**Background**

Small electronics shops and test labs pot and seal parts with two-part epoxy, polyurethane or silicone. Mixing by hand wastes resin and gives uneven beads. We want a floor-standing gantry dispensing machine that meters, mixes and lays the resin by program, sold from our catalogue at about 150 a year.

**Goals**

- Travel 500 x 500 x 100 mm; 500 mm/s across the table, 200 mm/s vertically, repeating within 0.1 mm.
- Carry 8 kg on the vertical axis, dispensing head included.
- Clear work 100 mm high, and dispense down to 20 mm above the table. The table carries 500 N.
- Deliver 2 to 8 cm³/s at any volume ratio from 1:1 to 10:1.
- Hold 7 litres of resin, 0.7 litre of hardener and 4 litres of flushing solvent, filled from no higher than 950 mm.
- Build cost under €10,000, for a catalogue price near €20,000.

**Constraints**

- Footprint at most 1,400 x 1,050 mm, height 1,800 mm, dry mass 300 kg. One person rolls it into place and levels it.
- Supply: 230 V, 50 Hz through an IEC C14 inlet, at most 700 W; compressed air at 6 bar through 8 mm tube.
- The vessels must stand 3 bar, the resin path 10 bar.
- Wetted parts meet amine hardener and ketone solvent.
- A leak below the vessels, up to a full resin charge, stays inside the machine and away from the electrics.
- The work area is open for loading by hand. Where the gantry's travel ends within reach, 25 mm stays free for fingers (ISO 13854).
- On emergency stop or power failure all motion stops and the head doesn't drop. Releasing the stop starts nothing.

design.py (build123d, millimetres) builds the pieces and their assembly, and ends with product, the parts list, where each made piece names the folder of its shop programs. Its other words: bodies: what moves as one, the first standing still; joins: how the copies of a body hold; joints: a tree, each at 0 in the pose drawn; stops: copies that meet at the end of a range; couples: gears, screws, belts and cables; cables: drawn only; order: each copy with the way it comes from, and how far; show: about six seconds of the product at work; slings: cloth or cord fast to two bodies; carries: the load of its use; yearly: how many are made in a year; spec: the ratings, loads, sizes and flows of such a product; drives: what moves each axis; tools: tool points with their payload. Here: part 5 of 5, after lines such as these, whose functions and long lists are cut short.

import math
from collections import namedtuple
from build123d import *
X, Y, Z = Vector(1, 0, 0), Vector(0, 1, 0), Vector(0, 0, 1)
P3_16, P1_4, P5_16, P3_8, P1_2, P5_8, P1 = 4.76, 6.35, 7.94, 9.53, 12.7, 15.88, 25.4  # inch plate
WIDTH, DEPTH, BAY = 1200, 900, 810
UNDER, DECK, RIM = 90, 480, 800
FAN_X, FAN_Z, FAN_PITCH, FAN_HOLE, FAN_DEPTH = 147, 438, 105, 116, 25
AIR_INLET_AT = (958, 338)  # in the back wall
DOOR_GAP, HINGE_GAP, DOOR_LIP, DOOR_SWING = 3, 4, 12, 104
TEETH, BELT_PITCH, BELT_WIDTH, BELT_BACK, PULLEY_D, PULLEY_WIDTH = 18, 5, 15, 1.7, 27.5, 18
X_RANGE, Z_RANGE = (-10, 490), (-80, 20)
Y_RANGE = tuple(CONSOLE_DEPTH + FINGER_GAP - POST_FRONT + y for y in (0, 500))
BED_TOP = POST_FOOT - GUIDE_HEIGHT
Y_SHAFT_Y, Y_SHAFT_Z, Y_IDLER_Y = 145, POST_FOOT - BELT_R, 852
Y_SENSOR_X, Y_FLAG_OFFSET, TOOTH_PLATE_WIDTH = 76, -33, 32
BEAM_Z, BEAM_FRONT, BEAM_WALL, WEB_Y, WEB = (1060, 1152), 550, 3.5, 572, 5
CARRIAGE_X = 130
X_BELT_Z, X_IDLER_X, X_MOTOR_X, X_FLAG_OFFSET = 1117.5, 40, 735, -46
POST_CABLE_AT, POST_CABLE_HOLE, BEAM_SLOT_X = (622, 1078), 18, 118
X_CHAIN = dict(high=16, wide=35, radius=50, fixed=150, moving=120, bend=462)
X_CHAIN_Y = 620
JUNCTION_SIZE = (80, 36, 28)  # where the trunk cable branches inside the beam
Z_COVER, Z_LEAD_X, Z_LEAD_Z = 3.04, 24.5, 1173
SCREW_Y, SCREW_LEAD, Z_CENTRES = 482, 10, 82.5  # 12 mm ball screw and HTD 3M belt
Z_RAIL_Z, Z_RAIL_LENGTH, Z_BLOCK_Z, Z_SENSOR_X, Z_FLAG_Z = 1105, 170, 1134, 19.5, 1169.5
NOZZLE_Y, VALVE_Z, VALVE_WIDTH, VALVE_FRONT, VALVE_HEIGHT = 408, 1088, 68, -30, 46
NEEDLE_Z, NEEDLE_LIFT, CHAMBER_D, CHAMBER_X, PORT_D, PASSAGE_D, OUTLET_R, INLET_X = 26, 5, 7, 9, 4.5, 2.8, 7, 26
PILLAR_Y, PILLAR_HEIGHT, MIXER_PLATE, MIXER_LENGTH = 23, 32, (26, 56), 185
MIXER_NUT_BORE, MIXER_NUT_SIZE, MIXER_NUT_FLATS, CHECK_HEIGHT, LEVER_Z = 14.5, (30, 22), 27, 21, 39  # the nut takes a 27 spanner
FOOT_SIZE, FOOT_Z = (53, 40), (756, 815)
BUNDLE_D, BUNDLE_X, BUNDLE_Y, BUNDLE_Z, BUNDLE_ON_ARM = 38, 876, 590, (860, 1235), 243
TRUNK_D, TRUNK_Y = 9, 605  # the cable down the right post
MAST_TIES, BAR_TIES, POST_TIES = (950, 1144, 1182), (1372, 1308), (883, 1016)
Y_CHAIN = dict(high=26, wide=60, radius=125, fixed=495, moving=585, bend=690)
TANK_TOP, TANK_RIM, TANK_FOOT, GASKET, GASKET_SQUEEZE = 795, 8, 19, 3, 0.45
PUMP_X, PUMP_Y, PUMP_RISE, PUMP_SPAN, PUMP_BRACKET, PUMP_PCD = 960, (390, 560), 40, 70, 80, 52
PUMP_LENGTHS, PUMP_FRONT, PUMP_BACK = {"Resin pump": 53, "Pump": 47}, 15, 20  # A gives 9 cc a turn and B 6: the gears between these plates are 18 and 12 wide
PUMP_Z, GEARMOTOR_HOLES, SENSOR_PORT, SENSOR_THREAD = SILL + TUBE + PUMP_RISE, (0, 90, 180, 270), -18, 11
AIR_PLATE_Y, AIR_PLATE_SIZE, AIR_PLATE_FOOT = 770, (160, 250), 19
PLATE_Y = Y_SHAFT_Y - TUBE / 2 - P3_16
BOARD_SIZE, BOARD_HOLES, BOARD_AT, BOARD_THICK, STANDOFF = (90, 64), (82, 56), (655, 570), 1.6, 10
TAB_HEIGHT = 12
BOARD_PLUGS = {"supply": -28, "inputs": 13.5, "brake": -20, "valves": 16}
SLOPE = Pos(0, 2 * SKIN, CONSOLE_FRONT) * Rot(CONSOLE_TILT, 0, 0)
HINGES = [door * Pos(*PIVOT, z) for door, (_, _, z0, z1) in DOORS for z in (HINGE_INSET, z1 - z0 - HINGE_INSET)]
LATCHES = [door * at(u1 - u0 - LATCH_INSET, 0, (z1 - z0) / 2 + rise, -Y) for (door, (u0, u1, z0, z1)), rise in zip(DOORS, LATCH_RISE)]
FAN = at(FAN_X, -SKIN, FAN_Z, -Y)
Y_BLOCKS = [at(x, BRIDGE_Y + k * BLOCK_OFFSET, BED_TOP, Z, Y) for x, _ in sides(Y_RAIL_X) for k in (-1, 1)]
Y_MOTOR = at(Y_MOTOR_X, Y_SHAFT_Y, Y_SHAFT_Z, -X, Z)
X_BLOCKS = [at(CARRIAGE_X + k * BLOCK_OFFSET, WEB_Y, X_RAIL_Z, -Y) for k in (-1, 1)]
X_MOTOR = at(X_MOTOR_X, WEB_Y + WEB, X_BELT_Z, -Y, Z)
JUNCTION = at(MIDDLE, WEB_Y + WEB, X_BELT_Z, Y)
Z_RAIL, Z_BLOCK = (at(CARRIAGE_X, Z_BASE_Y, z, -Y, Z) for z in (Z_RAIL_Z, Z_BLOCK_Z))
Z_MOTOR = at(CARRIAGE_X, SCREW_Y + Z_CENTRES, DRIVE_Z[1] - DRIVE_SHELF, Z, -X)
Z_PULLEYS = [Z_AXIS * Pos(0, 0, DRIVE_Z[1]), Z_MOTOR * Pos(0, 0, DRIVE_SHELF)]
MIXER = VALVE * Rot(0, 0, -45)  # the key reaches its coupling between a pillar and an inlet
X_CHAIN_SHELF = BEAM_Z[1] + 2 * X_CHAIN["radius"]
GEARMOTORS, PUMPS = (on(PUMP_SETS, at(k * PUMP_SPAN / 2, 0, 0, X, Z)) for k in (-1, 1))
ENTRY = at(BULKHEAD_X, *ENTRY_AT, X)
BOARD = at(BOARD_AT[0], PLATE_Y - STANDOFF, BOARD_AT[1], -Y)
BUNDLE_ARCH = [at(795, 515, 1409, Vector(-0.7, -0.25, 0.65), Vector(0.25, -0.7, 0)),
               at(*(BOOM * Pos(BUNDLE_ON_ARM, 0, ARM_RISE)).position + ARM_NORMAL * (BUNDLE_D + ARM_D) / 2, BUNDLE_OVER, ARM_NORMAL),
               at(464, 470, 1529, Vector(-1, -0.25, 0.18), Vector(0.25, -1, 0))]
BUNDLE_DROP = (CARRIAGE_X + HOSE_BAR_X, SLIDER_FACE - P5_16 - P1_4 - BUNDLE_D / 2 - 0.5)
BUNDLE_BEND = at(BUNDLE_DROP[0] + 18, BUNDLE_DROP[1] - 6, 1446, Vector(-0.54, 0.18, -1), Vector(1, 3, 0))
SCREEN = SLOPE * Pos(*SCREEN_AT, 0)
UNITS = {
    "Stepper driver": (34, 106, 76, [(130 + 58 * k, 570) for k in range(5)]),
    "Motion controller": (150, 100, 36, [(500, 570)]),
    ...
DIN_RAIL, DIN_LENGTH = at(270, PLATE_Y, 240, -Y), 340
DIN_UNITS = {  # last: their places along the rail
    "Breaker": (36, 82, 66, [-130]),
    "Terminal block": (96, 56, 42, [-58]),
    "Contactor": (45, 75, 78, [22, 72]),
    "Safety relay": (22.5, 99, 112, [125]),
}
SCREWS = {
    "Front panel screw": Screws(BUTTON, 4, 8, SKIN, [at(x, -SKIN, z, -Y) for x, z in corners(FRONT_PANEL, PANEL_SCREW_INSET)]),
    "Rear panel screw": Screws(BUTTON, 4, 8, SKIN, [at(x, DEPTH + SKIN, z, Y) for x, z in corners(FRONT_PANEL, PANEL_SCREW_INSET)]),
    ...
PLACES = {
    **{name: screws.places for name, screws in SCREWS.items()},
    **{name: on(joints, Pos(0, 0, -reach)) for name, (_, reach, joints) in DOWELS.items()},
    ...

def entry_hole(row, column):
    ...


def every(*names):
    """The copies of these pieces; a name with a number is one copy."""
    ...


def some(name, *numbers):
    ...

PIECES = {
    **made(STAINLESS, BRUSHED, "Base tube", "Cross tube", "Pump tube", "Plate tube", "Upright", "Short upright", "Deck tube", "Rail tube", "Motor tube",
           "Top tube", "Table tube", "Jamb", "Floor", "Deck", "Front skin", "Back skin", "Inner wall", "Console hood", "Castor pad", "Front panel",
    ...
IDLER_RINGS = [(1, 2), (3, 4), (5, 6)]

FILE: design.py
PUMP_NAMES = dict(enumerate(PUMP_LENGTHS, 1))
BODIES = {
    "cabinet": [],
    "bridge": every("Y block", "Y block screw", "Cross member", "Tooth plate", "Tooth plate screw", "Home flag-1", "Y flag screw", "Left post", "Right post",
                    "Member screw", "Beam", "Beam screw", "Cover strip", "Strip screw", "Back cover", "Back cover screw", "X rail", "X rail screw", "Buffer-5",
                    "Buffer-6", "X stator", "X motor screw", "X belt", "Idler sleeve-3", "Idler bearing inner-5", "Idler bearing inner-6", "Idler washer-3",
                    "Slot washer-3", "Idler nut-3", "X idler screw", "Home sensor-2", "X sensor screw", "X chain", "X chain screw", *some("Chain nut", 1, 2), "Mast foot",
                    "Mast foot screw", "Mast", "Mast screw", "Boom block", "Arm", "Arm end", "Arm screw", "Y chain end screw", "Beam grommet", "Mast tie", "Arm tie",
                    "Web grommet", "Junction box", "Junction screw", "Bundle tie-1", "Bundle tie-2", "Post tie", "Member dowel", "Beam dowel", "Left stop",
                    "Right stop", "X stop screw", "Belt keeper", "Keeper screw"),
    "carriage": every("X block", "X block screw", "Carriage", "Belt clamp", "Clamp cap", "X clamp screw", "X cap screw", "Home flag-2", "X flag screw",
                      "Wing screw", "Z body", "Z foot", "Z foot screw", "Drive block", "Drive block screw", "Z cover", "Z cover screw", "Motor box",
                      "Motor box screw", "Chain bracket", "X chain end screw", "Z rail", "Z rail screw", "Brake body", "Brake screw", "Spindle bearing outer",
                      "Tail bearing outer", "Buffer ring", "Z stator", "Z motor screw", "Z belt", "Home sensor-3", "Z sensor screw", "Box grommet", "Lead grommet",
                      *some("Chain nut", 3, 4), "Wing dowel"),
    "head": every("Z block", "Z block screw", "Slider", "Top buffer", "Ball nut", "Ball nut screw", "Home flag-3", "Z flag screw", "Head plate", "Head plate screw",
                  "Hose bar", "Hose bar screw", "Valve body", "Valve screw", "Seal housing", "Cylinder barrel", "Cylinder screw", "Face seal", "Air elbow",
                  "Mixer bearing outer", "Mixer guard", "Pillar", "Pillar screw", "Mixer plate", "Mixer stator", "Mixer motor screw", "Mixing tube", "Mixer nut",
                  "Flush valve", "Flush valve screw", "Flush cylinder", "Flush fitting", "Check valve", "Inlet valve", "Inlet lever", "Bar tie", "Bundle tie-3",
                  "Head dowel", "Needle seal", "Shaft seal", "Housing seal", "Tube seal", "Gland bush", "Flush inlet", "Flush check", "Inlet nut"),
    "Y shaft": every("Y rotor", "Y coupling", "Y coupling screw", "Half shaft", "Pulley-1", "Pulley-2", "Y pulley screw", "Shaft bearing inner", "Shaft spacer"),
    "X shaft": every("X rotor", "Pulley-3", "X pulley screw"),
    **{f"idler {k + 1}": [f"Idler wheel-{k + 1}", *some("Idler bearing outer", *rings)] for k, rings in enumerate(IDLER_RINGS)},
    "Z spindle": every("Ball screw", "Brake hub", "Spindle bearing inner", "Spindle spacer", "Tail bearing inner", "Z pulley-1", "Z pulley screw-1", "Spindle washer", "Spindle end screw"),
    "Z shaft": every("Z rotor", "Z pulley-2", "Z pulley screw-2"),
    "mixer": every("Mixer armature", "Mixer coupling", "Mixer coupling screw", "Mixer shaft", "Mixer spacer", "Mixer bearing inner", "Mixing rotor"),
    **{f"needle {part}": [f"Needle-{k}", f"Cylinder rod-{k}"] for k, part in enumerate("AB", 1)},
    **{f"pump {part}": [f"Gearmotor output-{k}", f"Pump coupling-{k}", f"{PUMP_NAMES[k]} shaft-1", *some("Pump coupling screw", 2 * k - 1, 2 * k)] for k, part in enumerate("AB", 1)},
    "fan": ["Fan impeller-1"],
    **{f"{door} door": [f"{door.title()} door-1", f"Latch body-{k}", f"Door bumper-{k}", f"Earth tab-{k}",
                        *some("Hinge leaf", 2 * k - 1, 2 * k), *some("Latch screw", 2 * k - 1, 2 * k)]
       for k, door in enumerate(("console", "side"), 1)},
    **{f"{door} latch": [f"Latch lever-{k}", f"Latch tongue-{k}", f"Tongue washer-{k}", f"Tongue screw-{k}"] for k, door in enumerate(("console", "side"), 1)},
}


def each_to_each(how, first, second):
    return [[a, b, how] for a in first for b in second]


def in_turn(how, first, second):
    return [[a, b, how] for a, b in zip(first, second, strict=True)]


# Set screws and all screws on the bridge, carriage and head go in with thread locker, pipe threads and the castors' stems with sealant; neither is listed
JOINS = [
    *each_to_each("weld", [*some("Cross tube", 1, 2, 3), "Pump tube-1"], every("Base tube")),
    *each_to_each("weld", ["Plate tube-1"], some("Cross tube", 1, 2)),
    *in_turn("weld", every("Upright", "Short upright"), 3 * every("Base tube")),
    *each_to_each("weld", ["Cross tube-4", "Rail tube-2", "Inner wall-1"], some("Upright", 3, 4)),
    *each_to_each("weld", ["Rail tube-1"], some("Upright", 1, 2)),
    *each_to_each("weld", ["Cross tube-5", "Deck-1"], every("Deck tube")),
    *in_turn("weld", [*some("Upright", 3, 4), *every("Short upright")], 2 * every("Deck tube")),
    *each_to_each("weld", ["Motor tube-1"], every("Rail tube")),
    *in_turn("weld", every("Upright"), 2 * every("Top tube")),
    *each_to_each("weld", every("Table tube"), every("Top tube")),
    *each_to_each("weld", ["Floor-1"], every("Base tube", *some("Cross tube", 2, 3), "Castor pad")),
    *each_to_each("weld", every("Runner"), ["Cross tube-3", "Floor-1"]),
    *each_to_each("weld", ["Bulkhead-1"], [*some("Cross tube", 2, 4), *some("Upright", 3, 4)]),
    *in_turn("weld", every("Buffer lug"), some("Table tube", 1, 1, 2, 2)),
    *in_turn("weld", 2 * every("Castor pad"), [*some("Cross tube", 1, 3, 1, 3), *some("Base tube", 1, 1, 2, 2)]),
    *each_to_each("weld", ["Front skin-1"], every("Base tube-1", "Top tube-1", "Short upright", *some("Cross tube", 3, 5), "Jamb", "Deck", "Console hood")),
    *each_to_each("weld", ["Back skin-1"], ["Base tube-2", "Top tube-2", *some("Upright", 1, 2)]),
    ["Console hood-1", "Inner wall-1", "weld"],
    *in_turn("weld", every("Hinge post", "Door stop"), ["Jamb-1", "Jamb-1", "Short upright-1", "Short upright-1", "Jamb-2", "Short upright-2"]),
    *in_turn("weld", every("Hinge leaf"), ["Console door-1", "Console door-1", "Side door-1", "Side door-1"]),
    *in_turn("glue", every("Door bumper"), every("Console door", "Side door")),
    *([tie, holder, "tie"] for name, holder in (("Mast", "Mast-1"), ("Arm", "Arm-1"), ("Bar", "Hose bar-1"), ("Post", "Right post-1")) for tie in every(f"{name} tie")),
    *each_to_each("press", every("Front clinch nut"), ["Front skin-1"]),
    *each_to_each("press", every("Back clinch nut"), ["Back skin-1"]),
    *each_to_each("press", every("Deck clinch nut"), ["Deck-1"]),
    *each_to_each("press", every("Panel stud"), ["Lower panel-1"]),
    *each_to_each("rests", ["Drip tray-1"], every("Runner")), ["Buffer ring-1", "Z foot-1", "glue"], ["Table cover-1", "Table plate-1", "glue"],
    ["Top buffer-1", "Slider-1", "glue"],
    *each_to_each("press", every("Earth stud"), ["Back skin-1"]),
    *in_turn("weld", every("Earth tab"), ["Console door-1", "Side door-1", "Inner wall-1", "Short upright-1"]),
    *([f"Tank {tank} gasket-1", f"Tank {tank} lid-1", "glue"] for tank in "AC"),
    *in_turn("glue", every("Shaft bearing outer"), every("Bearing plate", "Right bearing plate", "Shaft block")),  # retaining compound
    *in_turn("press", every("Shaft bearing inner"), 2 * every("Half shaft")),
    *in_turn("press", every("Idler bearing outer"), some("Idler wheel", 1, 1, 2, 2, 3, 3)),
    ["Tail bearing inner-1", "Ball screw-1", "press"], *each_to_each("press", every("Mixer bearing inner"), ["Mixer shaft-1"]),
    *each_to_each("press", every("Shaft seal", "Flush check"), ["Valve body-1"]), ["Mixing rotor-1", "Mixer shaft-1", "snap"],
    *each_to_each("press", every("Wing dowel"), ["Carriage-1"]), *each_to_each("press", every("Head dowel"), ["Head plate-1"]),
    *in_turn("press", every("Member dowel", "Beam dowel"), 2 * every("Left post", "Left post", "Right post", "Right post")),
    *each_to_each("weld", ["Tank A shell-1"], ["Tank A base-1", "Tank A flange-1", *every("Tank ear")[:8]]),
    *each_to_each("weld", ["Tank C shell-1"], ["Tank C base-1", "Tank C flange-1", *every("Tank ear")[8:]]),
    *each_to_each("weld", ["Tank B shell-1"], ["Tank B base-1", "Tank B top-1"]),
    *each_to_each("snap", every(*DIN_UNITS), ["DIN rail-1"]),
]


# Axes


def xyz(vector):
    return [round(v, 3) + 0 for v in Vector(vector)]


def place_of(copy):
    name, number = copy.rsplit("-", 1)
    return PLACES[name][int(number) - 1]


def heading(place, way=Z):
    return (place * Pos(way)).position - place.position


def joint(name, kind, parent, place, axis=None, moves=None, **words):
    """It lies in the place's z, unless an axis is given."""
    return {"name": name, "type": kind, "on": parent, "moves": moves or name, "at": xyz(place.position), "axis": xyz(axis or heading(place)), **words}


JOINTS = [
    joint("Y", "slide", "cabinet", Y_BLOCKS[0], Y, "bridge", range=Y_RANGE),
    joint("X", "slide", "bridge", X_BLOCKS[0], X, "carriage", range=X_RANGE),
    joint("Z", "slide", "carriage", Z_BLOCK, Z, "head", range=Z_RANGE),
    joint("Y shaft", "hinge", "cabinet", Y_MOTOR, X),
    joint("X shaft", "hinge", "bridge", X_MOTOR, Y),
    *(joint(f"idler {k + 1}", "hinge", parent, PLACES["Idler wheel"][k], axis) for k, (parent, axis) in enumerate((("cabinet", X), ("cabinet", X), ("bridge", Y)))),
    joint("Z spindle", "hinge", "carriage", Z_PULLEYS[0]),
    joint("Z shaft", "hinge", "carriage", Z_MOTOR),
    joint("mixer", "hinge", "head", MIXER),
    *(joint(f"needle {part}", "slide", "head", place, heading(place, -Z), range=(0, NEEDLE_LIFT)) for part, place in zip("AB", PLACES["Seal housing"])),
    *(joint(f"pump {part}", "hinge", "cabinet", place) for part, place in zip("AB", GEARMOTORS)),
    joint("fan", "hinge", "cabinet", FAN),
    *(joint(f"{door} door", "hinge", "cabinet", HINGES[2 * k], -Z, range=(0, DOOR_SWING), after={f"{door} latch": 90},
            holds_by=[f"Latch tongue-{k + 1}", f"Door stop-{k + 1}"]) for k, door in enumerate(("console", "side"))),
    *(joint(f"{door} latch", "hinge", f"{door} door", LATCHES[k], range=(0, 90), holds_by=[f"Latch lever-{k + 1}", f"Latch body-{k + 1}"])
      for k, door in enumerate(("console", "side"))),
]
STOPS = [
    *({"joint": f"needle {part}", "at": end, "between": [f"Cylinder rod-{k}", f"Cylinder barrel-{k}"]} for k, part in enumerate("AB", 1) for end in (0, NEEDLE_LIFT)),
    {"joint": "console door", "at": 0, "between": ["Door bumper-1", "Door stop-1"]},
    {"joint": "side door", "at": 0, "between": ["Door bumper-2", "Door stop-2"]},
]
BELT_RATIO = 360 / (TEETH * BELT_PITCH)  # degrees a millimetre
COUPLES = [
    # The X and Y belts are open lengths whose ends lie in these clamps; they are drawn as closed loops
    {"follows": "Y shaft", "drive": "Y", "ratio": -BELT_RATIO, "between": ["Pulley-1", "Tooth plate-1"], "belt": "Y belt-1"},
    {"follows": "X shaft", "drive": "X", "ratio": BELT_RATIO, "between": ["Pulley-3", "Belt clamp-1"], "belt": "X belt-1"},
    *({"follows": f"idler {k}", "drive": shaft, "between": [f"Pulley-{k}", f"Idler wheel-{k}"], "belt": belt}
      for k, shaft, belt in ((1, "Y shaft", "Y belt-1"), (2, "Y shaft", "Y belt-2"), (3, "X shaft", "X belt-1"))),
    {"follows": "Z spindle", "drive": "Z", "ratio": -360 / SCREW_LEAD, "between": ["Ball screw-1", "Ball nut-1"], "unit": True},
    {"follows": "Z shaft", "drive": "Z spindle", "between": ["Z pulley-1", "Z pulley-2"], "belt": "Z belt-1"},
]
DRIVES = [  # steppers: rated from their pull-out torque at full speed, peak from 90% of their holding torque; cylinders: shutting and opening at 6 bar
    {"joint": "Y", "by": ["Y stator-1", "Y rotor-1"], "rated": 120, "peak": 190, "speed": 500},
    {"joint": "X", "by": ["X stator-1", "X rotor-1"], "rated": 80, "peak": 125, "speed": 500},
    {"joint": "Z", "by": ["Z stator-1", "Z rotor-1"], "rated": 300, "peak": 600, "speed": 200, "brake": True},
    {"joint": "mixer", "by": ["Mixer stator-1", "Mixer armature-1"], "rated": 0.07, "peak": 0.2, "speed": 18000},
    *({"joint": f"needle {part}", "by": [f"Cylinder barrel-{k}", f"Cylinder rod-{k}"], "rated": 50, "peak": 67, "speed": 50} for k, part in enumerate("AB", 1)),
    *({"joint": f"pump {part}", "by": [f"Gearmotor case-{k}", f"Gearmotor output-{k}"], "rated": 10, "peak": 17, "speed": 360} for k, part in enumerate("AB", 1)),
    {"joint": "fan", "by": ["Fan frame-1", "Fan impeller-1"], "rated": 0.008, "peak": 0.016, "speed": 15000},
]


# Supply rails
#   230 V 50 Hz, 6 A: C14 inlet with switch and fuse, C6 breaker with 30 mA residual-current trip; all of it on the dry side of the bulkhead
#   earth: from the inlet to a stud of its own; from a second stud to the terminal block, rail and plate; a strap to each door
#   48 V 10 A: motor supply, behind two poles of each contactor in series, for the five stepper drivers
#   24 V 6.5 A: logic supply, for PLC, motion controller, screen, sensors, fan, safety relay and coils (1.9 A), and the switched rail
#   24 V switched, 4.5 A at most: through the third pole of each contactor to the mixer driver, and to the output board and its 2 A fuse
#   air, 6 bar: dump valve, filter regulator and valve manifold. Tanks A and B stand under 1 bar from the regulator on tank B, tank C under
#     2 bar from the flush regulator; each has its own non-return valve, and a valve that shuts it off and vents it
# Loads
#   Y motor, 4 A: driver 1, its own cable              X motor, 3 A: driver 2, Y chain, trunk cable, junction box
#   Z motor, 3 A: driver 3, Y chain, trunk, X chain    pump motors, 3 A: drivers 4 and 5, their own cables
#   Z brake, 0.2 A: output board, Y chain, trunk, X chain; its channel follows driver 3's brake output, so it lifts only when the motor holds
#   trunk cable and junction box: 4 poles each for the X and Z motors, 2 for the brake, 4 for both home sensors, 1 for the shield
#   mixer, 1.3 A, limited to 3.7 A: mixer driver, Y chain, bundle; the PLC sets its speed, and stops the pumps at its stall alarm
#   solenoid valves (needle A, needle B, flush, purge air), 0.13 A each: output board, their own cable
#   home sensors: inputs of the motion controller      second and third key, selectors, button, screen: PLC
#   float switches of all three tanks, pressure sensors of both pumps: PLC; it stops on a low level, and under 0.5 or over 9 bar, before a bypass opens
#   fan, 0.17 A: logic supply
# Emergency stop
#   The stop button's two contacts go to the safety relay, which drops both contactors: all six motors stop, the brake sets, and the solenoid
#   valves spring back and shut the needles. Its third output and its signal contact tell motion controller and PLC, which end the program.
#   Releasing the button starts nothing. The first key resets the relay, through both contactors' mirror contacts, so a welded one bars it;
#   then the axes must be homed, and the program started anew.
# Cables and hoses run on unbroken through both chains and the bundle's sleeve, but are drawn only up to them
BLACK, GREY, BLUE, WHITE, GREEN = (f"{colour} rubber" for colour in ("black", "grey", "#2d6fae", "white", "#8fb52a"))


def cable(d, finish, *through):
    """Through these (body, point, heading)."""
    return {"d": d, "finish": finish, "through": [[body, xyz(point), xyz(Vector(way).normalized())] for body, point, way in through]}


def bends(body, radius, *corners):
    """Straight runs between the corners, each corner rounded as far as its runs allow."""
    points = [Vector(corner) for corner in corners]
    runs = [b - a for a, b in zip(points, points[1:])]
    room = [run.length / (1 if k in (0, len(runs) - 1) else 2) for k, run in enumerate(runs)]
    through = [(points[0], runs[0])]
    for k, (before, after) in enumerate(zip(runs, runs[1:])):
        back = min(radius * math.tan(math.radians(before.get_angle(after)) / 2), room[k], room[k + 1])
        through += [(points[k + 1] - before.normalized() * back, before), (points[k + 1] + after.normalized() * back, after)]
    through.append((points[-1], runs[-1]))
    return [(body, point, way) for k, (point, way) in enumerate(through) if k == 0 or (point - through[k - 1][0]).length > 0.5]


def wire(d, finish, *corners, body="cabinet"):
    return cable(d, finish, *bends(body, 5 * d, *corners))


def plug(name, side, x=0, number=0):
    """Where a cable leaves the upper (1) or lower (-1) plugs of a unit on the electrical plate."""
    if name in DIN_UNITS:
        _, high, deep, along = DIN_UNITS[name]
        return DIN_RAIL.position + (along[number] + x, 6 - deep / 2, side * high / 2)
    if name == "Output board":
        return BOARD.position + (x, -BOARD_THICK - 4, side * (BOARD_SIZE[1] / 2 - 1))
    _, high, deep, spots = UNITS[name]
    return Vector(spots[number][0] + x, PLATE_Y - deep - 4.5, spots[number][1] + side * (high / 2 - 4))


def tied(body, places, way=Z):
    """A tie holds a short length of its cable straight."""
    return [(body, (place * Pos(way * k)).position, heading(place, way)) for place in places for k in (-4, 4)]


def level(point, z):
    return Vector(point).X, Vector(point).Y, z


def jumper(d, finish, start, z, end):
    """From one plug along a lane at that height to another."""
    return wire(d, finish, start, level(start, z), level(end, z), end)


def into_chain(x, y, z):
    """From under the deck, up through its slot to the Y chain's fixed end."""
    middle = DECK + Y_CHAIN["high"] / 2
    return (x, y, z), (x, y, middle), (x, Y_CHAIN["fixed"], middle)


def through_entry(row, column):
    """Along a lane of its own beside the electrical plate, and through the bulkhead."""
    _, y, z = (ENTRY * entry_hole(row, column)).position
    x = ENTRY_LANES[0] - column * ENTRY_LANES[1]
    return Vector(x, ENTRY_FRONTS[row], z), Vector(x, y, z)


def to_wet_side(row, column, start, top, x):
    """From an upper plug to the right, down beside the electrical plate, and on to that x in the pump bay."""
    front, hole = through_entry(row, column)
    return start, level(start, top), level(front, top), front, hole, Vector(x, hole.Y, hole.Z)


def to_chain(d, finish, column, start, top, x):
    corners = to_wet_side(2, column, start, top, x)
    return wire(d, finish, *corners, *into_chain(x, 448, corners[-1].Z))


def to_pump(k, column):
    corners, y = to_wet_side(1, column, plug("Stepper driver", 1, 0, k + 2), 673 - 7 * k, 815), PUMP_Y[k - 1]
    return wire(6, BLACK, *corners, *([] if corners[-1].Y == y else [level(corners[-1], 290), (815, y, 290)]), (815, y, PUMP_Z + 28.2))


def into_plc(k, x):
    end = plug("PLC", -1, 9 * k - 54)
    return (x, ENTRY_FRONTS[0], 298 + 4 * k), level(end, 298 + 4 * k), end


def from_wet_side(column, *corners):
    """A sensor's lead, to the PLC."""
    front, hole = through_entry(0, column)
    return wire(3, BLACK, *corners, (885, hole.Y, hole.Z), hole, front, *into_plc(6 + column, front.X))


def from_console(k, place, depth):
    """From behind a part of the console, through the hatch."""
    start, clear = ((place * Pos(0, 0, -z)).position for z in (depth, depth + 40))
    return start, clear, (clear.X, 72 + 6 * k, 525), (CONSOLE_LANE, 72 + 6 * k, 525)


def to_relay(k, place, depth, x):
    end = plug("Safety relay", 1, x)
    return wire(4, GREY, *from_console(k, place, depth), (CONSOLE_LANE, 14, 308 + k), level(end, 308 + k), end)


def point_of(copy, x=0, y=0, z=0):
    return (place_of(copy) * Pos(x, y, z)).position


def pump_port(k, x, y):
    """A point in the plane of a pump's inlet and outlet."""
    return point_of(f"{PUMP_NAMES[k]} body-1", x, y, PUMP_LENGTHS[PUMP_NAMES[k]] - PUMP_BACK / 2)


def junction(end, row):
    """A plug of the junction box, at its left (-1) or right end, in its lower (-1) or upper row."""
    return JUNCTION.position + (end * JUNCTION_SIZE[0] / 2, JUNCTION_SIZE[2] / 2, 8 * row)


ENTRY_LANES, ENTRY_FRONTS, CONSOLE_LANE = (750, 6), (24, 48, 60), 722
CONSOLE_PARTS = [*((place, 32) for place in PLACES["Key"][1:]), *((place, 42) for place in PLACES["Selector body"] + PLACES["Button body"])]
Y_CHAIN_END, X_CHAIN_END = FOOT_Z[0] - Y_CHAIN["high"] / 2, X_CHAIN_SHELF + X_CHAIN["high"] / 2
TRUNK_X, (POST_HOLE_Y, POST_HOLE_Z) = BAY + TRUNK_D / 2 + 0.5, POST_CABLE_AT
DROP = Vector(*BUNDLE_DROP, BAR_TIES[1])
SUPPLY = [
    wire(8, GREY, point_of("Mains inlet-1", z=-45), point_of("Mains inlet-1", z=-75), level(point_of("Mains inlet-1", z=-75), 150), level(plug("Breaker", -1), 150), plug("Breaker", -1)),
    jumper(3, GREEN, point_of("Earth lug-2", 0, -20, 2.5), 140, plug("Terminal block", -1)),
    *(cable(3, GREEN, (f"{door} door", point_of(f"Earth tab-{k}", z=TAB_HEIGHT), heading(place_of(f"Earth tab-{k}"))), ("cabinet", *loop),
            ("cabinet", point_of(f"Earth tab-{k + 2}", z=TAB_HEIGHT), heading(place_of(f"Earth tab-{k + 2}"), -Z)))
      for k, door, loop in ((1, "console", ((895, 75, 690), (-0.3, 0, 1))), (2, "side", ((1125, 110, 270), (0, -0.3, -1))))),
    wire(3, GREEN, point_of("Mains inlet-1", -8, 15, -45), point_of("Mains inlet-1", -8, 15, -60), level(point_of("Mains inlet-1", -8, 15, -60), 205),
         level(point_of("Earth lug-1", z=2.5), 205), point_of("Earth lug-1", 0, -20, 2.5)),
    jumper(6, GREY, plug("Breaker", 1, 8), 305, plug("Contactor", 1, -14)),
    jumper(6, GREY, plug("Breaker", 1, -8), 326, plug("Terminal block", 1, -30)),
    jumper(6, GREY, plug("Contactor", -1, -14), 165, plug("Contactor", -1, 0, 1)),
    wire(6, GREY, plug("Contactor", 1, 14, 1), level(plug("Contactor", 1, 14, 1), 300), (455, 88, 300), (455, 88, 155), level(plug("Motor supply", -1, -80), 155), plug("Motor supply", -1, -80)),
    jumper(6, GREY, plug("Terminal block", 1, 20), 316, plug("Logic supply", -1, -55)),
    *(jumper(4, BLACK, plug("Motor supply", 1, 6 * k - 97), 468 + 5 * k, plug("Stepper driver", -1, -5, k)) for k in range(5)),
    jumper(4, BLUE, plug("Logic supply", -1, -20), 334, plug("PLC", -1, 46)),
    jumper(4, BLUE, plug("Logic supply", 1, -60), 485, plug("Motion controller", -1, 60)),
    jumper(4, BLUE, plug("Logic supply", -1, -28), 326, plug("Safety relay", 1, 8)),
    jumper(4, BLUE, plug("Logic supply", -1, -35), 341, plug("Contactor", 1)),
    jumper(4, BLUE, plug("Contactor", -1), 180, plug("Contactor", -1, -14, 1)),
    jumper(4, BLUE, plug("Contactor", 1, 0, 1), 330, plug("Mixer driver", -1, -8)),
    wire(4, BLUE, plug("Contactor", 1, -14, 1), level(plug("Contactor", 1, -14, 1), 336), (700, 76, 336), (700, 76, 500), (660, 76, 500),
         level(plug("Output board", -1, BOARD_PLUGS["supply"]), 500), plug("Output board", -1, BOARD_PLUGS["supply"])),
    wire(4, BLACK, plug("Logic supply", -1, 10), level(plug("Logic supply", -1, 10), 340), (420, 14, 340), (235, 14, 340), (235, 14, FAN_Z), (FAN_X + 60, 14, FAN_Z)),
]
SIGNALS = [
    *(jumper(3, GREY, plug("Motion controller", -1, 8 * k - 62), 500 - 4 * k, plug("Stepper driver", -1, 5, k)) for k in range(3)),
    *(wire(3, GREY, plug("PLC", 1, 58 * k - 195), plug("Stepper driver", -1, 5, k)) for k in (3, 4)),
    jumper(4, GREY, plug("PLC", 1, 45), 462, plug("Motion controller", -1, -10)),
    jumper(4, GREY, plug("PLC", 1, 54), 460, plug("Output board", -1, BOARD_PLUGS["inputs"])),
    wire(3, BLACK, point_of("Home sensor-1", 3.25, 0, 2), (Y_SENSOR_X, 83, BED_TOP + 2), level(plug("Motion controller", 1, -20), BED_TOP + 2), plug("Motion controller", 1, -20)),
    jumper(3, GREY, plug("Stepper driver", -1, 0, 2), 455, plug("Output board", -1, BOARD_PLUGS["inputs"] - 9)),
    jumper(4, GREY, plug("PLC", 1, 27), 472, plug("Mixer driver", 1, -8)),
    to_chain(4, GREY, 0, plug("Motion controller", 1, 30), 645, 843),
    *(wire(4, GREY, *from_console(k, place, depth), *into_plc(k, CONSOLE_LANE)) for k, (place, depth) in enumerate(CONSOLE_PARTS)),
    wire(5, GREY, *from_console(5, SCREEN * Pos(40, -34, 0), 38), *into_plc(5, CONSOLE_LANE)),
    # Stop button and reset key to the safety relay; from there to each contactor's coil and mirror contact, to the PLC and to the motion controller
    to_relay(7, PLACES["Stop body"][0], 42, -8), to_relay(6, PLACES["Key"][0], 32, 4),
    *(jumper(4, GREY, plug("Safety relay", -1, 5 - 10 * k), 150 + 22 * k, plug("Contactor", -1, 14, k)) for k in (0, 1)),
    cable(3, GREY, ("cabinet", plug("Safety relay", 1, -4), Z), ("cabinet", plug("PLC", -1, 55), Z)),
    wire(3, GREY, plug("Safety relay", 1), level(plug("Safety relay", 1), 315), (412, 70, 345), (412, 70, 492),
         level(plug("Motion controller", -1, -25), 492), plug("Motion controller", -1, -25)),
    *(from_wet_side(column, point_of(f"Pressure sensor-{k}", z=58), point_of(f"Pressure sensor-{k}", z=75), level(point_of(f"Pressure sensor-{k}", z=75), 270), (1075, y, 384))
      for k, column, y in ((1, 0, 480), (2, 1, 500))),
    from_wet_side(2, point_of("Float switch-1", z=14), point_of("Float switch-1", z=30), (933, 553, TANK_TOP + 30), (933, 553, 430), (915, 520, 384)),
    from_wet_side(3, point_of("Float switch-2", z=14), point_of("Float switch-2", z=30), (1005, 886, TANK_TOP + 30), (1005, 886, 494), (929, 850, 494), (929, 562, 494),
                  (929, 562, 430), (915, 540, 384)),
    from_wet_side(4, point_of("Tank B float-1", z=14), point_of("Tank B float-1", z=40), (1000, 600, 440), (915, 560, 384)),
]
MOTORS = [
    wire(7, BLACK, plug("Stepper driver", 1), level(plug("Stepper driver", 1), Y_SHAFT_Z + 8), (440, 60, Y_SHAFT_Z + 8), (440, Y_SHAFT_Y - 28.2, Y_SHAFT_Z + 8)),
    *(to_chain(6, BLACK, k + 2, plug("Stepper driver", 1, 0, k), 687 - 7 * k, 820 + 8 * k) for k in (1, 2)),
    to_pump(1, 2), to_pump(2, 4),
    to_chain(4, BLACK, 1, plug("Output board", 1, BOARD_PLUGS["brake"]), 638, 850),
    to_chain(4, BLACK, 2, plug("Mixer driver", 1, 8), 476, 856),
    wire(5, BLACK, *to_wet_side(1, 3, plug("Output board", 1, BOARD_PLUGS["valves"]), 630, 875), (875, 540, 318), (980, 620, 318), (980, AIR_PLATE_Y - 82, 318)),
    cable(TRUNK_D, BLACK, ("bridge", (824, Y_CHAIN["moving"], Y_CHAIN_END), -Y), ("bridge", (820, 553, 780), Z), ("bridge", (TRUNK_X + 1, 572, 828), (0, 1, 1.2)),
          *tied("bridge", PLACES["Post tie"]), ("bridge", (TRUNK_X + 9, POST_HOLE_Y - 4, 1054), (0, 0.3, 1)),
          ("bridge", (BAY - P5_8 / 2, POST_HOLE_Y, POST_HOLE_Z + 1), (-1, 0, 0.25)),
          *bends("bridge", 40, (760, X_CHAIN_Y, POST_HOLE_Z), (620, X_CHAIN_Y, POST_HOLE_Z)), ("bridge", junction(1, -1), -X)),
    cable(6, BLACK, ("bridge", junction(1, 1), X), ("bridge", (X_MOTOR_X - 28.2, X_CHAIN_Y, X_BELT_Z), X)),
    cable(8, BLACK, ("bridge", junction(-1, -1), -X),
          *bends("bridge", 40, (220, X_CHAIN_Y, POST_HOLE_Z), (100, X_CHAIN_Y, POST_HOLE_Z), (100, X_CHAIN_Y, BEAM_Z[1] + 8), (X_CHAIN["fixed"], X_CHAIN_Y, BEAM_Z[1] + 8))),
    cable(3, BLACK, ("bridge", junction(-1, 1), -X),
          *bends("bridge", 9, *(point_of("Home sensor-2", x, 0, z) for x, z in ((80, -25), (15.5, -25), (15.5, 3.5), (3.25, 3.5))))),
    cable(6, BLACK, ("carriage", (X_CHAIN["moving"], X_CHAIN_Y + 8, X_CHAIN_END), -X), ("carriage", (94, X_CHAIN_Y + 8, 1234), -Z),
          ("carriage", point_of("Box grommet-1", z=4), -Y), ("carriage", point_of("Box grommet-1", z=-3.3), -Y)),
    *(wire(2.5, BLACK, (X_CHAIN["moving"], y, X_CHAIN_END), (88, y, X_CHAIN_END), (88, y, Z_LEAD_Z + 2), (CARRIAGE_X + k * Z_LEAD_X, 560, Z_LEAD_Z),
           (CARRIAGE_X + k * Z_LEAD_X, 511, Z_LEAD_Z), *ends, body="carriage")
      for k, y, ends in ((-1, 610, [(CARRIAGE_X - Z_LEAD_X, 511, 1208), (CARRIAGE_X - 10, SCREW_Y + 12.5, 1208)]), (1, 614, [(CARRIAGE_X + Z_LEAD_X, 511, Z_FLAG_Z + Z_RANGE[1] - 3.25)]))),
    cable(4, BLACK, ("head", DROP + (-8, -4, 0), -Z), ("head", point_of("Mixer stator-1", z=55), -Z)),
]
HOSES = [
    cable(BUNDLE_D, BLACK, ("bridge", (BUNDLE_X, BUNDLE_Y, BUNDLE_Z[0]), Z), *tied("bridge", PLACES["Mast tie"] + BUNDLE_ARCH),
          *tied("head", [BUNDLE_BEND]), *tied("head", PLACES["Bar tie"], -Z), ("head", (*BUNDLE_DROP, BUNDLE_Z[1]), -Z)),
    *(cable(d, finish, ("bridge", (x, Y_CHAIN["moving"], Y_CHAIN_END), -Y), ("bridge", ((x + BUNDLE_X) / 2, 553, 785), Z), ("bridge", (BUNDLE_X + dx, BUNDLE_Y + dy, BUNDLE_Z[0] + 20), Z))
      for d, finish, x, dx, dy in ((10, BLACK, 868, 8, 0), (8, BLACK, 857, 0, -8), (9, BLACK, 846, -8, 0), (6, BLACK, 837, 0, -2), (4, BLACK, 831, -4, -6))),
    *(cable(d, WHITE, ("cabinet", point_of(f"Strainer-{k}", z=55), -Z), ("cabinet", pump_port(k, 48, 0), -Z)) for k, d in ((1, 16), (2, 12))),
    *(wire(d, BLACK, pump_port(k, 0, -48), pump_port(k, 0, -100), level(pump_port(k, 0, -100), z), *into_chain(x, 430, z))
      for k, d, x, z in ((1, 10, 861, 335), (2, 8, 849, 352))),
    wire(6, WHITE, point_of("Outlet valve-3", z=50), point_of("Outlet valve-3", z=75), (1052, 660, DECK - 75), (1000, 590, 366), *into_chain(839, 430, 366)),
    wire(9, BLUE, (955, AIR_PLATE_Y - 71, 298), (955, 630, 298), *into_chain(829, 430, 298)),
    *(wire(8, BLUE, (AIR_INLET_AT[0], y0, AIR_INLET_AT[1]), (AIR_INLET_AT[0], y1, AIR_INLET_AT[1])) for y0, y1 in ((DEPTH - 22, AIR_PLATE_Y + 87), (AIR_PLATE_Y + 22, AIR_PLATE_Y - 13))),
    wire(6, BLACK, point_of("Valve manifold-1", 17, 35, 11), (957, 745, 420), (940, 562, 420), (940, 562, 505), (1080, 680, 505),
         level(point_of("Tank regulator-1", 0, 55), 672), point_of("Tank regulator-1", 0, 16, 16)),
    cable(6, WHITE, ("cabinet", point_of("Tank regulator-1", -16, -6, 22), -X), ("cabinet", (1050, 560, 745), (-0.3, -0.7, 0.8)),
          ("cabinet", point_of("Lid valve-1", 22, 0, 17.5), heading(place_of("Lid valve-1"), -X))),
    wire(6, BLACK, point_of("Valve manifold-1", 10, -35, 11), point_of("Flush regulator-1", 10, 16, 11)),
    wire(6, BLACK, point_of("Flush regulator-1", -16, 0, 22), point_of("Flush regulator-1", -68, 0, 22), (968, 660, 280), (1000, 660, 340), (934, 569, 400), (934, 569, 530),
         (950, 731, 640), point_of("Lid valve-2", 73, 0, 17.5), point_of("Lid valve-2", 22, 0, 17.5)),
    *(cable(d, BLACK, ("head", DROP + (x, -4, 15), -Z), *(("head", point_of(f"Inlet valve-{k}", z=LEVER_Z + z), -Z) for z in (30, 16)))
      for k, d, x in ((1, 10, -8), (2, 8, 0))),
    *(cable(6, BLUE, ("head", DROP + (6 * k - 16, -10, 0), (-0.4, -0.7, -0.6)), ("head", point_of(f"Flush fitting-{k}", z=34), -Z)) for k in (1, 2)),
    *(cable(d, finish, ("head", level(DROP + (x, -10, 0), 1270), -Z), ("head", level(point_of(f"Flush inlet-{k}", 0, 0, 9.5), 1195), -Z), ("head", point_of(f"Flush inlet-{k}", 14, 0, 9.5), -Z))
      for k, d, finish, x in ((1, 5, "#d8c4a4 rubber", 6), (2, 4, WHITE, -10))),
    *(cable(4, BLACK, ("head", DROP + (0, 6, -10), -Z), *bends("head", 20, level(point_of(elbow, 36), 1215), point_of(elbow, 36, 0, 13), point_of(elbow, 16, 0, 13)))
      for elbow in every("Air elbow")),
]


# Order of assembly


def put(way, travel, *names):
    return [{"put": every(*names), "from": xyz(way), "travel": travel}]


def lead(path, *names):
    """Several straight moves, from the place outward."""
    return [{"put": every(*names), "path": [xyz(move) for move in path]}]


def fit(travel, *names, way=Z):
    """Each copy comes in along its own axis; those of a kind that point one way go in together."""
    steps = []
    for name in names:
        alike = {}
        for copy in every(name):
            alike.setdefault(tuple(xyz(heading(place_of(copy), way))), []).append(copy)
        steps += [step for axis, copies in alike.items() for step in put(axis, travel, *copies)]
    return steps


def drive_in(*names):
    return [step for name in names for step in fit(SCREWS[name.split("-")[0]].length + 2, name)]


def laid(how, *names):
    return [{"put": every(*names), "in_place": how}]


def group(name, first, *steps):
    """What is built aside, beginning with these copies."""
    return [{"group": name, "steps": [{"put": every(*first.split(", "))}, *(step for some_steps in steps for step in some_steps)]}]


def bearing(way, travel, name, number=1):
    return put(way, travel, f"{name} bearing inner-{number}", f"{name} bearing outer-{number}")


def idler(k, axis, screw):
    return [*group(f"idler {k}", f"Idler wheel-{k}", bearing(-axis, 20, "Idler", 2 * k - 1), bearing(axis, 20, "Idler", 2 * k),
                   put(-axis, 30, f"Idler sleeve-{k}"), put(axis, 10, f"Idler washer-{k}"), drive_in(screw))]


def idler_on(k, axis):
    return [*put(axis, 40, f"@idler {k}"), *put(-axis, 15, f"Slot washer-{k}"), *put(-axis, 15, f"Idler nut-{k}")]


def needle(k, way):
    """Needle and piston rod are screwed together by their flats; bush, seals and housing then go over the needle's tip."""
    return group(f"needle {k}", f"Cylinder barrel-{k}, Cylinder rod-{k}", put(-way, 15, f"Needle-{k}"), put(-way, 45, f"Gland bush-{k}"),
                 *(put(-way, 30, f"Needle seal-{3 * k - n}") for n in (0, 1)), put(-way, 45, f"Seal housing-{k}"), put(-way, 30, f"Housing seal-{k}"),
                 fit(10, *some("Air elbow", 2 * k - 1, 2 * k)))


def half_shaft(k, way, plate):
    """The bearings are pressed on by their inner rings, and then slide into their seats."""
    return group(f"half shaft {k}", f"Half shaft-{k}", bearing(way, 50, "Shaft", k + 2), put(way, 50, f"Shaft block-{k}"), put(-way, 50, f"Pulley-{k}"),
                 drive_in(f"Y pulley screw-{k}"), put(-way, 20, f"Shaft spacer-{k}"), bearing(-way, 20, "Shaft", k), put(-way, 30, plate))


def vessel(tank, lid, bolts):
    ears = [f"Tank ear-{2 * k - side}" for k in bolts for side in (1, 0)]
    return [*group(f"lid {tank}", f"Tank {tank} lid-1", fit(15, f"Relief valve-{lid}", f"Lid valve-{lid}"), fit(300, f"Float switch-{lid}"),
                   put(-Z, 10, f"Tank {tank} gasket")),
            *group(f"tank {tank}", f"Tank {tank} base-1", put(Z, 20, f"Tank {tank} shell"), put(Z, 20, f"Tank {tank} flange"), fit(30, *ears, way=X),
                   put(Z, 300, f"@lid {tank}"), fit(40, *some("Swing bolt", *bolts), way=X),
                   drive_in(*some("Swing pin", *bolts)), fit(15, *some("Swing nut", *bolts)), fit(20, *some("Eye nut", *bolts)))]


def pump_set(k):
    four, name = range(4 * k - 3, 4 * k + 1), PUMP_NAMES[k]
    return group(f"pump {k}", f"Pump bracket-{k}", put(-X, 50, f"Gearmotor case-{k}", f"Gearmotor output-{k}"),
                 lead([X * 14, Y * 80], *some("Gearmotor screw", *four[::2])), lead([X * 14, Z * 80], *some("Gearmotor screw", *four[1::2])),
                 put(X, 70, f"Pump coupling-{k}"), put(X, 50, f"{name} body", f"{name} shaft"), drive_in(f"{name} screw"),
                 lead([X * -14, Z * 80], *some("Pump nut", *four)), put(Z, 15, *some("Pump coupling screw", 2 * k - 1, 2 * k)), put(X, 15, f"Pressure sensor-{k}"))


def door_leaf(k, name, out):
    pair = (2 * k - 1, 2 * k)
    return group(name, f"{name.capitalize()}-1", *(put(-out, 30, f"Hinge post-{n}", f"Hinge leaf-{n}") for n in pair), put(-out, 20, f"Earth tab-{k}"),
                 put(out, 30, f"Latch body-{k}", f"Latch lever-{k}"), put(-out, 8, *some("Latch screw", *pair)), put(-out, 15, f"Door bumper-{k}"))


UP_SLOPE = heading(SLOPE)
OUT_OF_CONSOLE = [Z * -100, Y * -300]
TONGUE_SET = ("Latch tongue", "Tongue washer", "Tongue screw")
THROUGH_HATCH = [Y * 60, Z * -90, X * -440, Y * -200]
THROUGH_BACK = [X * -30, Y * -307, Z * 55, X * -415, Y * 500]
ORDER = [
    # The welded cabinet
    {"put": ["Base tube-1"]}, *put(Y, 50, *some("Cross tube", 1, 2, 3)), *put(Y, 50, "Base tube-2"),
    *put(Z, 50, "Plate tube", "Pump tube", "Runner", "Upright", "Short upright"), *put(Z, 400, "Cross tube-4"), *put(Z, 50, "Deck tube"), *put(Z, 50, "Cross tube-5"),
    *put(Z, 700, "Bulkhead"), *put(Z, 150, "Rail tube"), *put(Z, 150, "Motor tube"), *put(Z, 50, "Top tube"),
    *(step for k in (1, 2) for step in [*group(f"table tube {k}", f"Table tube-{k}", put(-Z, 20, *some("Buffer lug", 2 * k - 1, 2 * k))), *put(Z, 80, f"@table tube {k}")]),
    *put(-Z, 30, "Castor pad"), *put(-Z, 30, "Floor"),
    *group("deck", "Deck-1", fit(10, "Deck clinch nut"), laid("opened", "Slot grommet", "Deck grommet")), *lead([Z * 10, X * 450], "@deck"),
    *group("front skin", "Front skin-1", fit(10, "Front clinch nut")), *put(X - Y, 80, "@front skin"),
    *group("back skin", "Back skin-1", fit(10, "Back clinch nut"), put(-X, 20, "Earth stud"), fit(20, "Earth lug", "Earth nut")), *put(Y - X, 80, "@back skin"),
    *put(Z, 420, "Inner wall"), *put(Z, 400, "Jamb"), *lead([X * 60, Z * 420], "Earth tab-3"), *lead([Y * 30, X * 100], "Earth tab-4"),
    *put(Y, 200, "Door stop-1"), *put(-Y, 100, "Door stop-2"), *put(Z, 420, "Console hood"),
    *laid("opened", "Hatch grommet"),
    *(step for k in range(1, 5) for step in put(-Z, 30, f"Castor fork-{k}", f"Castor wheel-{k}", f"Levelling foot-{k}")),
    # Y stage; the beds are shimmed level, and set parallel by running the cross member along
    *put(Z, 150, "Shim"), *put(Z, 150, "Bed"), *drive_in("Bed screw"), *put(Z, 120, "Y rail"), *drive_in("Y rail screw"),

    *lead([Y * -480, Z * 120], "Y block-2", "Y block-4"), *lead([Y * -420, Z * 120], "Y block-1", "Y block-3"),
    *lead([Y * 20, Z * -50, Y * 800], *some("Buffer", 1, 3)), *lead([Y * -20, Z * -50, Y * 200], *some("Buffer", 2, 4)),
    *put(Z, 120, "Home sensor-1"), *drive_in("Y sensor screw"),
    *half_shaft(1, X, "Bearing plate"), *half_shaft(2, -X, "Right bearing plate"),
    *group("Y drive", "Y stator-1, Y rotor-1", put(-X, 100, "Motor angle"), drive_in("Y motor screw"), fit(30, "Y coupling", way=-Z),
           put(-X, 30, "@half shaft 1"), put(X, 30, "@half shaft 2"), drive_in("Y coupling screw")),
    *lead([Y * -112, Z * -60, Y * -200], "@Y drive"), *drive_in("Angle screw", "Bearing plate screw"), *lead([Z * 14.5, Y * -200], "Shaft block screw"),
    *lead([Y * -20, Z * 120], "Idler plate"), *drive_in("Idler plate screw"),
    *idler(1, X, "Y idler screw-1"), *idler_on(1, X), *idler(2, -X, "Y idler screw-2"), *idler_on(2, -X), *drive_in("Jack screw"),
    *put(-X, 850, "Cross member"), *drive_in("Y block screw"), *lead([X * 80, Z * -100, Y * 400], "Home flag-1"),
    *lead([Z * -120, Y * 400], "Y flag screw"),
    *laid("wound", "Y belt"), *put(X, 40, "Tooth plate-1"), *put(-X, 40, "Tooth plate-2"), *drive_in("Tooth plate screw"),
    # Table and posts
    *group("table", "Table plate-1", put(Z, 20, "Table cover"), put(-Z, 20, "Side guard"), drive_in("Guard screw")),
    *put(Z, 60, "@table"), *lead([Z * -200, Y * DEPTH], "Table screw"),
    *group("right post", "Right post-1", put(X, 20, "Mast foot"), drive_in("Mast foot screw")),
    *put(-X, 40, "Left post"), *put(X, 60, "@right post"), *fit(30, "Member dowel"), *drive_in("Member screw"),
    # Beam
    *group("carriage", "Carriage-1", put(Y, 30, "Belt clamp"), drive_in("X clamp screw"), put(Y, 30, "Home flag-2"), drive_in("X flag screw")),
    *idler(3, -Y, "X idler screw-1"),
    *group("beam", "Beam-1", put(-Y, 50, "X rail"), drive_in("X rail screw"), put(-X, 220, "X block-2"), put(-X, 160, "X block-1"),
           put(-Y, 50, "Home sensor-2"), drive_in("X sensor screw"), put(Y, 130, "X stator", "X rotor"), drive_in("X motor screw"),
           put(-Y, 40, "Pulley-3"), drive_in("X pulley screw"), idler_on(3, -Y), put(-Y, 50, "@carriage"), drive_in("X block screw"), laid("wound", "X belt"),
           lead([X * 100, Y * -50], "Clamp cap"), put(Z, 30, "X cap screw"), put(X, 80, "Belt keeper"), drive_in("Keeper screw"),
           laid("opened", "Beam grommet", "Web grommet"), put(Y, 90, "Junction box"), drive_in("Junction screw")),
    *put(Z, 130, "@beam"), *fit(30, "Beam dowel"), *drive_in("Beam screw"),
    *(step for name, k in (("Left stop", 5), ("Right stop", 6)) for step in [*group(name.lower(), f"{name}-1", fit(15, f"Buffer-{k}")), *put(-Y, 40, f"@{name.lower()}")]),
    *drive_in("X stop screw"), *put(-X, 830, "Cover strip"), *drive_in("Strip screw"),
    # Z module. Its belt is endless: it is hooked on together with the motor's pulley, and stands as wound
    *group("drive block", "Drive block-1", bearing(-Z, 20, "Spindle", 2), bearing(-Z, 20, "Spindle", 1),
           put(-Z, 30, "Brake body", "Brake hub"), drive_in("Brake screw")),
    *group("spindle", "Ball screw-1, Ball nut-1", put(Z, 190, "Slider"), drive_in("Ball nut screw"), put(Y, 20, "Home flag-3"), drive_in("Z flag screw"),
           put(Z, 100, "Top buffer"), put(Z, 80, "@drive block"), put(Z, 40, "Spindle spacer"), put(Z, 30, "Z pulley-1"), put(Z, 10, "Spindle washer"),
           drive_in("Spindle end screw", "Z pulley screw-1"), put(-Z, 20, "Buffer ring"), bearing(-Z, 20, "Tail")),
    *group("Z module", "Z body-1", laid("opened", "Lead grommet"), put(-Y, 60, "Z rail"), drive_in("Z rail screw"), put(-Z, 190, "Z block"), put(-Y, 60, "Home sensor-3"), drive_in("Z sensor screw"),
           put(Z, 310, "@spindle"), put(-Z, 30, "Z foot"), drive_in("Z foot screw", "Drive block screw", "Z block screw"),
           put(-Z, 280, "Z stator", "Z rotor"), drive_in("Z motor screw"), put(Z, 40, "Z pulley-2"), drive_in("Z pulley screw-2"), laid("wound", "Z belt"),
           put(-Y, 20, "Z cover"), drive_in("Z cover screw")),
    *lead([Y * -1, Z * 300], "@Z module"), *fit(30, "Wing dowel"), *drive_in("Wing screw"), *put(Z, 100, "Motor box"), *laid("opened", "Box grommet"),
    *put(Y, 30, "Chain bracket"), *drive_in("Motor box screw"),
    # Head
    *needle(1, -X), *needle(2, X),
    *group("mixer shaft", "Mixer shaft-1", bearing(Z, 40, "Mixer", 1), bearing(Z, 40, "Mixer", 2), put(Z, 30, "Mixer spacer")),
    *group("mixer motor", "Mixer plate-1", put(Z, 30, "Mixer stator", "Mixer armature"), drive_in("Mixer motor screw"), put(-Z, 20, "Mixer coupling"), drive_in("Mixer coupling screw-2")),
    *group("flush valve", "Flush valve-1, Flush cylinder-1", fit(10, "Flush fitting", "Flush inlet"), put(Y, 10, "Face seal")),
    *group("valve", "Valve body-1", put(-Z, 20, "Shaft seal"), put(-Y, 30, "Flush check"), put(Z, 50, "@mixer shaft"), put(-X, 25, "Needle seal-1"), put(X, 25, "Needle seal-4"),
           put(-X, 40, "@needle 1"), put(X, 40, "@needle 2"), drive_in("Cylinder screw"), fit(10, "Check valve"),
           put(Z, 30, "Pillar", "Mixer guard"), put(Z, 30, "@mixer motor"), drive_in("Pillar screw"), fit(50, "Mixer coupling screw-1"), put(-Y, 20, "@flush valve"),
           drive_in("Flush valve screw"), *(lead([Z * 8.5, way * 70], f"Inlet valve-{k}", f"Inlet lever-{k}", f"Inlet nut-{k}") for k, way in ((1, -X), (2, X)))),
    *group("head plate", "Head plate-1", fit(20, "Head dowel")),
    *put(-Y, 20, "@head plate"), *drive_in("Head plate screw"), *put(-Y, 20, "Hose bar"), *drive_in("Hose bar screw"),
    *put(-Y, 60, "@valve"), *drive_in("Valve screw"),
    *group("mixing tube", "Mixing tube-1, Mixing rotor-1", put(Z, 10, "Tube seal"), put(-Z, MIXER_LENGTH + 15, "Mixer nut")), *put(-Z, 30, "@mixing tube"),
    # Boom and chains
    *group("boom", "Boom block-1", fit(30, "Arm"), fit(30, "Arm end"), drive_in("Arm screw")),
    *put(Z, 60, "Mast"), *put(Z, 40, "@boom"), *drive_in("Mast screw"),
    *put(Y, 60, "X chain"), *drive_in("X chain screw", "X chain end screw"), *lead([Z * -10, Y * 60], "Chain nut"),
    *put(X, 80, "Y chain"), *drive_in("Y chain screw", "Y chain end screw"),
    *put(Y, 20, "Back cover"), *drive_in("Back cover screw"), *laid("tied", "Mast tie", "Arm tie", "Bundle tie", "Bar tie", "Post tie"),
    # Vessels and pumps
    *vessel("A", 1, range(1, 5)), *vessel("C", 2, range(5, 8)),
    *group("filler cap", "Filler cap-1", laid("opened", "Filler seal")),
    *group("tank B", "Tank B base-1", put(Z, 20, "Tank B shell"), put(Z, 20, "Tank B top"), put(-Z, 60, "Tank B float"), put(Z, 15, "Slide valve"),
           put(Z, 15, "Tank regulator", "Regulator knob"), put(Z, 15, "Relief valve-3"), put(Z, 15, "@filler cap")),
    *(step for tank in "ACB" for step in [*put(Z, 450, f"@tank {tank}"), *lead([Z * -70, X * 350], f"Tank {tank} screw")]),
    *lead([Z * -70, X * 350], "Outlet valve"), *lead([Z * -20, X * 350], "Strainer"),
    *(step for k in (1, 2) for step in [*pump_set(k), *put(X, 450, f"@pump {k}")]), *lead([Z * 130, X * 350], "Pump bracket screw"),
    *lead([Y * -30, X * 300], "Air plate"), *lead([Z * 20, X * 300], "Air plate screw"), *put(Y, 30, "Air inlet"), *lead([Y * -25, X * 60, Y * -70, X * 300], "Air inlet nut"),
    *lead([X * 30, Y * -40, X * 300], "Air regulator", "Flush regulator", "Valve manifold"), *lead([X * 80, Y * -40, X * 300], "Regulator screw", "Manifold screw"),
    *put(X, 300, "Drip tray"), *put(-X, 60, "Mains inlet"), *drive_in("Inlet screw"),
    # Electrics
    *group("electrics", "Electrical plate-1", put(-Y, 20, "DIN rail", "Board spacer", *UNITS), drive_in("DIN rail screw", *(f"{name} screw" for name in UNITS)),
           put(-Y, 20, *DIN_UNITS), put(-Y, 20, "Output board"), drive_in("Board screw")),
    *put(-Y, 200, "@electrics"), *drive_in("Plate screw"),
    *put(UP_SLOPE, 50, "Key"), *lead([UP_SLOPE * -50, X * 30, *OUT_OF_CONSOLE], "Key nut"),
    *(step for k in (1, 2) for step in put(UP_SLOPE, 50, f"Selector body-{k}", f"Selector knob-{k}")),
    *put(UP_SLOPE, 50, "Button body", "Button cap"), *put(UP_SLOPE, 50, "Stop body", "Stop mushroom"),
    *lead([UP_SLOPE * -50, *OUT_OF_CONSOLE], "Switch nut"),
    *put(UP_SLOPE, 50, "Screen case", "Screen glass"),
    *lead([X * 6, UP_SLOPE * -50, *OUT_OF_CONSOLE], "Screen clamp-1", "Screen clamp-3"), *lead([X * -6, UP_SLOPE * -50, *OUT_OF_CONSOLE], "Screen clamp-2", "Screen clamp-4"),
    *lead([UP_SLOPE * -40, *OUT_OF_CONSOLE], "Screen screw"),
    # Panels and doors. The hinge posts are welded with the cabinet and the doors hung last on their pins; here each hinge goes in whole
    # The tongues are screwed on with the doors open; here they come round through the cabinet
    *group("lower panel", "Lower panel-1", fit(15, "Panel stud")), *put(-Y, 20, "@lower panel"), *fit(15, "Panel nut"),
    *door_leaf(1, "console door", -Y), *put(-Y, 50, "@console door"),
    *(step for name in TONGUE_SET for step in lead(THROUGH_HATCH, f"{name}-1")),
    *door_leaf(2, "side door", X), *put(X, 50, "@side door"),
    *(step for name in TONGUE_SET for step in lead(THROUGH_BACK, f"{name}-2")), *laid("opened", "Cable entry"),
    *group("front panel", "Front panel-1", put(Y, 20, "Fan frame", "Fan impeller"), fit(20, "Fan guard"), drive_in("Fan screw"), fit(40, "Fan nut")),
    *put(-Y, 60, "@front panel"), *drive_in("Front panel screw"), *put(Y, 20, "Rear panel"), *drive_in("Rear panel screw"),
]

OPEN, SHUT = ({"needle A": lift, "needle B": lift} for lift in (NEEDLE_LIFT, 0))
product = {
    "name": "Two-part gantry dispensing machine",
    "yearly": 150,
    "pieces": PIECES,
    "bodies": BODIES,
    "joins": JOINS,
    "joints": JOINTS,
    "stops": STOPS,
    "couples": COUPLES,
    "drives": DRIVES,
    "tools": [{"on": "Mixing tube-1", "at": [CARRIAGE_X, NOZZLE_Y, VALVE_Z - MIXER_LENGTH], "payload_kg": 8}],
    "slings": [["Y chain-1", "cabinet", "bridge"], ["X chain-1", "bridge", "carriage"]],  # the chains roll on their links
    "cables": SUPPLY + SIGNALS + MOTORS + HOSES,
    "order": ORDER,
    "show": [
        {"move": {"X": 80, "Y": -260}, "seconds": 1},
        {"move": {"Z": -70, **OPEN}, "seconds": 0.5},
        *({"move": {"X": x, "Y": y, "mixer": 1440 * k, "pump A": 300 * k, "pump B": 150 * k, "fan": 720 * k}, "seconds": 0.8, "steady": True}
          for k, (x, y) in enumerate(((380, -260), (380, 20), (80, 20), (80, -260)), 1)),
        {"move": {"Z": 0, **SHUT}, "seconds": 0.5},
        {"move": {"X": 0, "Y": 0}, "seconds": 1},
    ],
    "carries": [{"on": ["Table cover-1"], "newtons": 500}],  # a fixture with its work pieces
    "spec": {
        "grams": 250000,
        "size": [WIDTH, DEPTH, None],
        "volts": 230,
        "watts": 700,
        "loads": [{"in": f"Tank {tank} shell-1", "bar": 3} for tank in "ABC"],  # where their relief valves open
        "flows": [{"of": "resin", "bar": 10, "in": xyz(point_of(f"Inlet valve-{k}", z=LEVER_Z + 14)), "out": xyz(point_of("Mixing tube-1", z=2 - MIXER_LENGTH)),
                   "open": {f"needle {part}": NEEDLE_LIFT}, "shut": {f"needle {part}": 0}, "bore": 2} for k, part in enumerate("AB", 1)],
    },
}
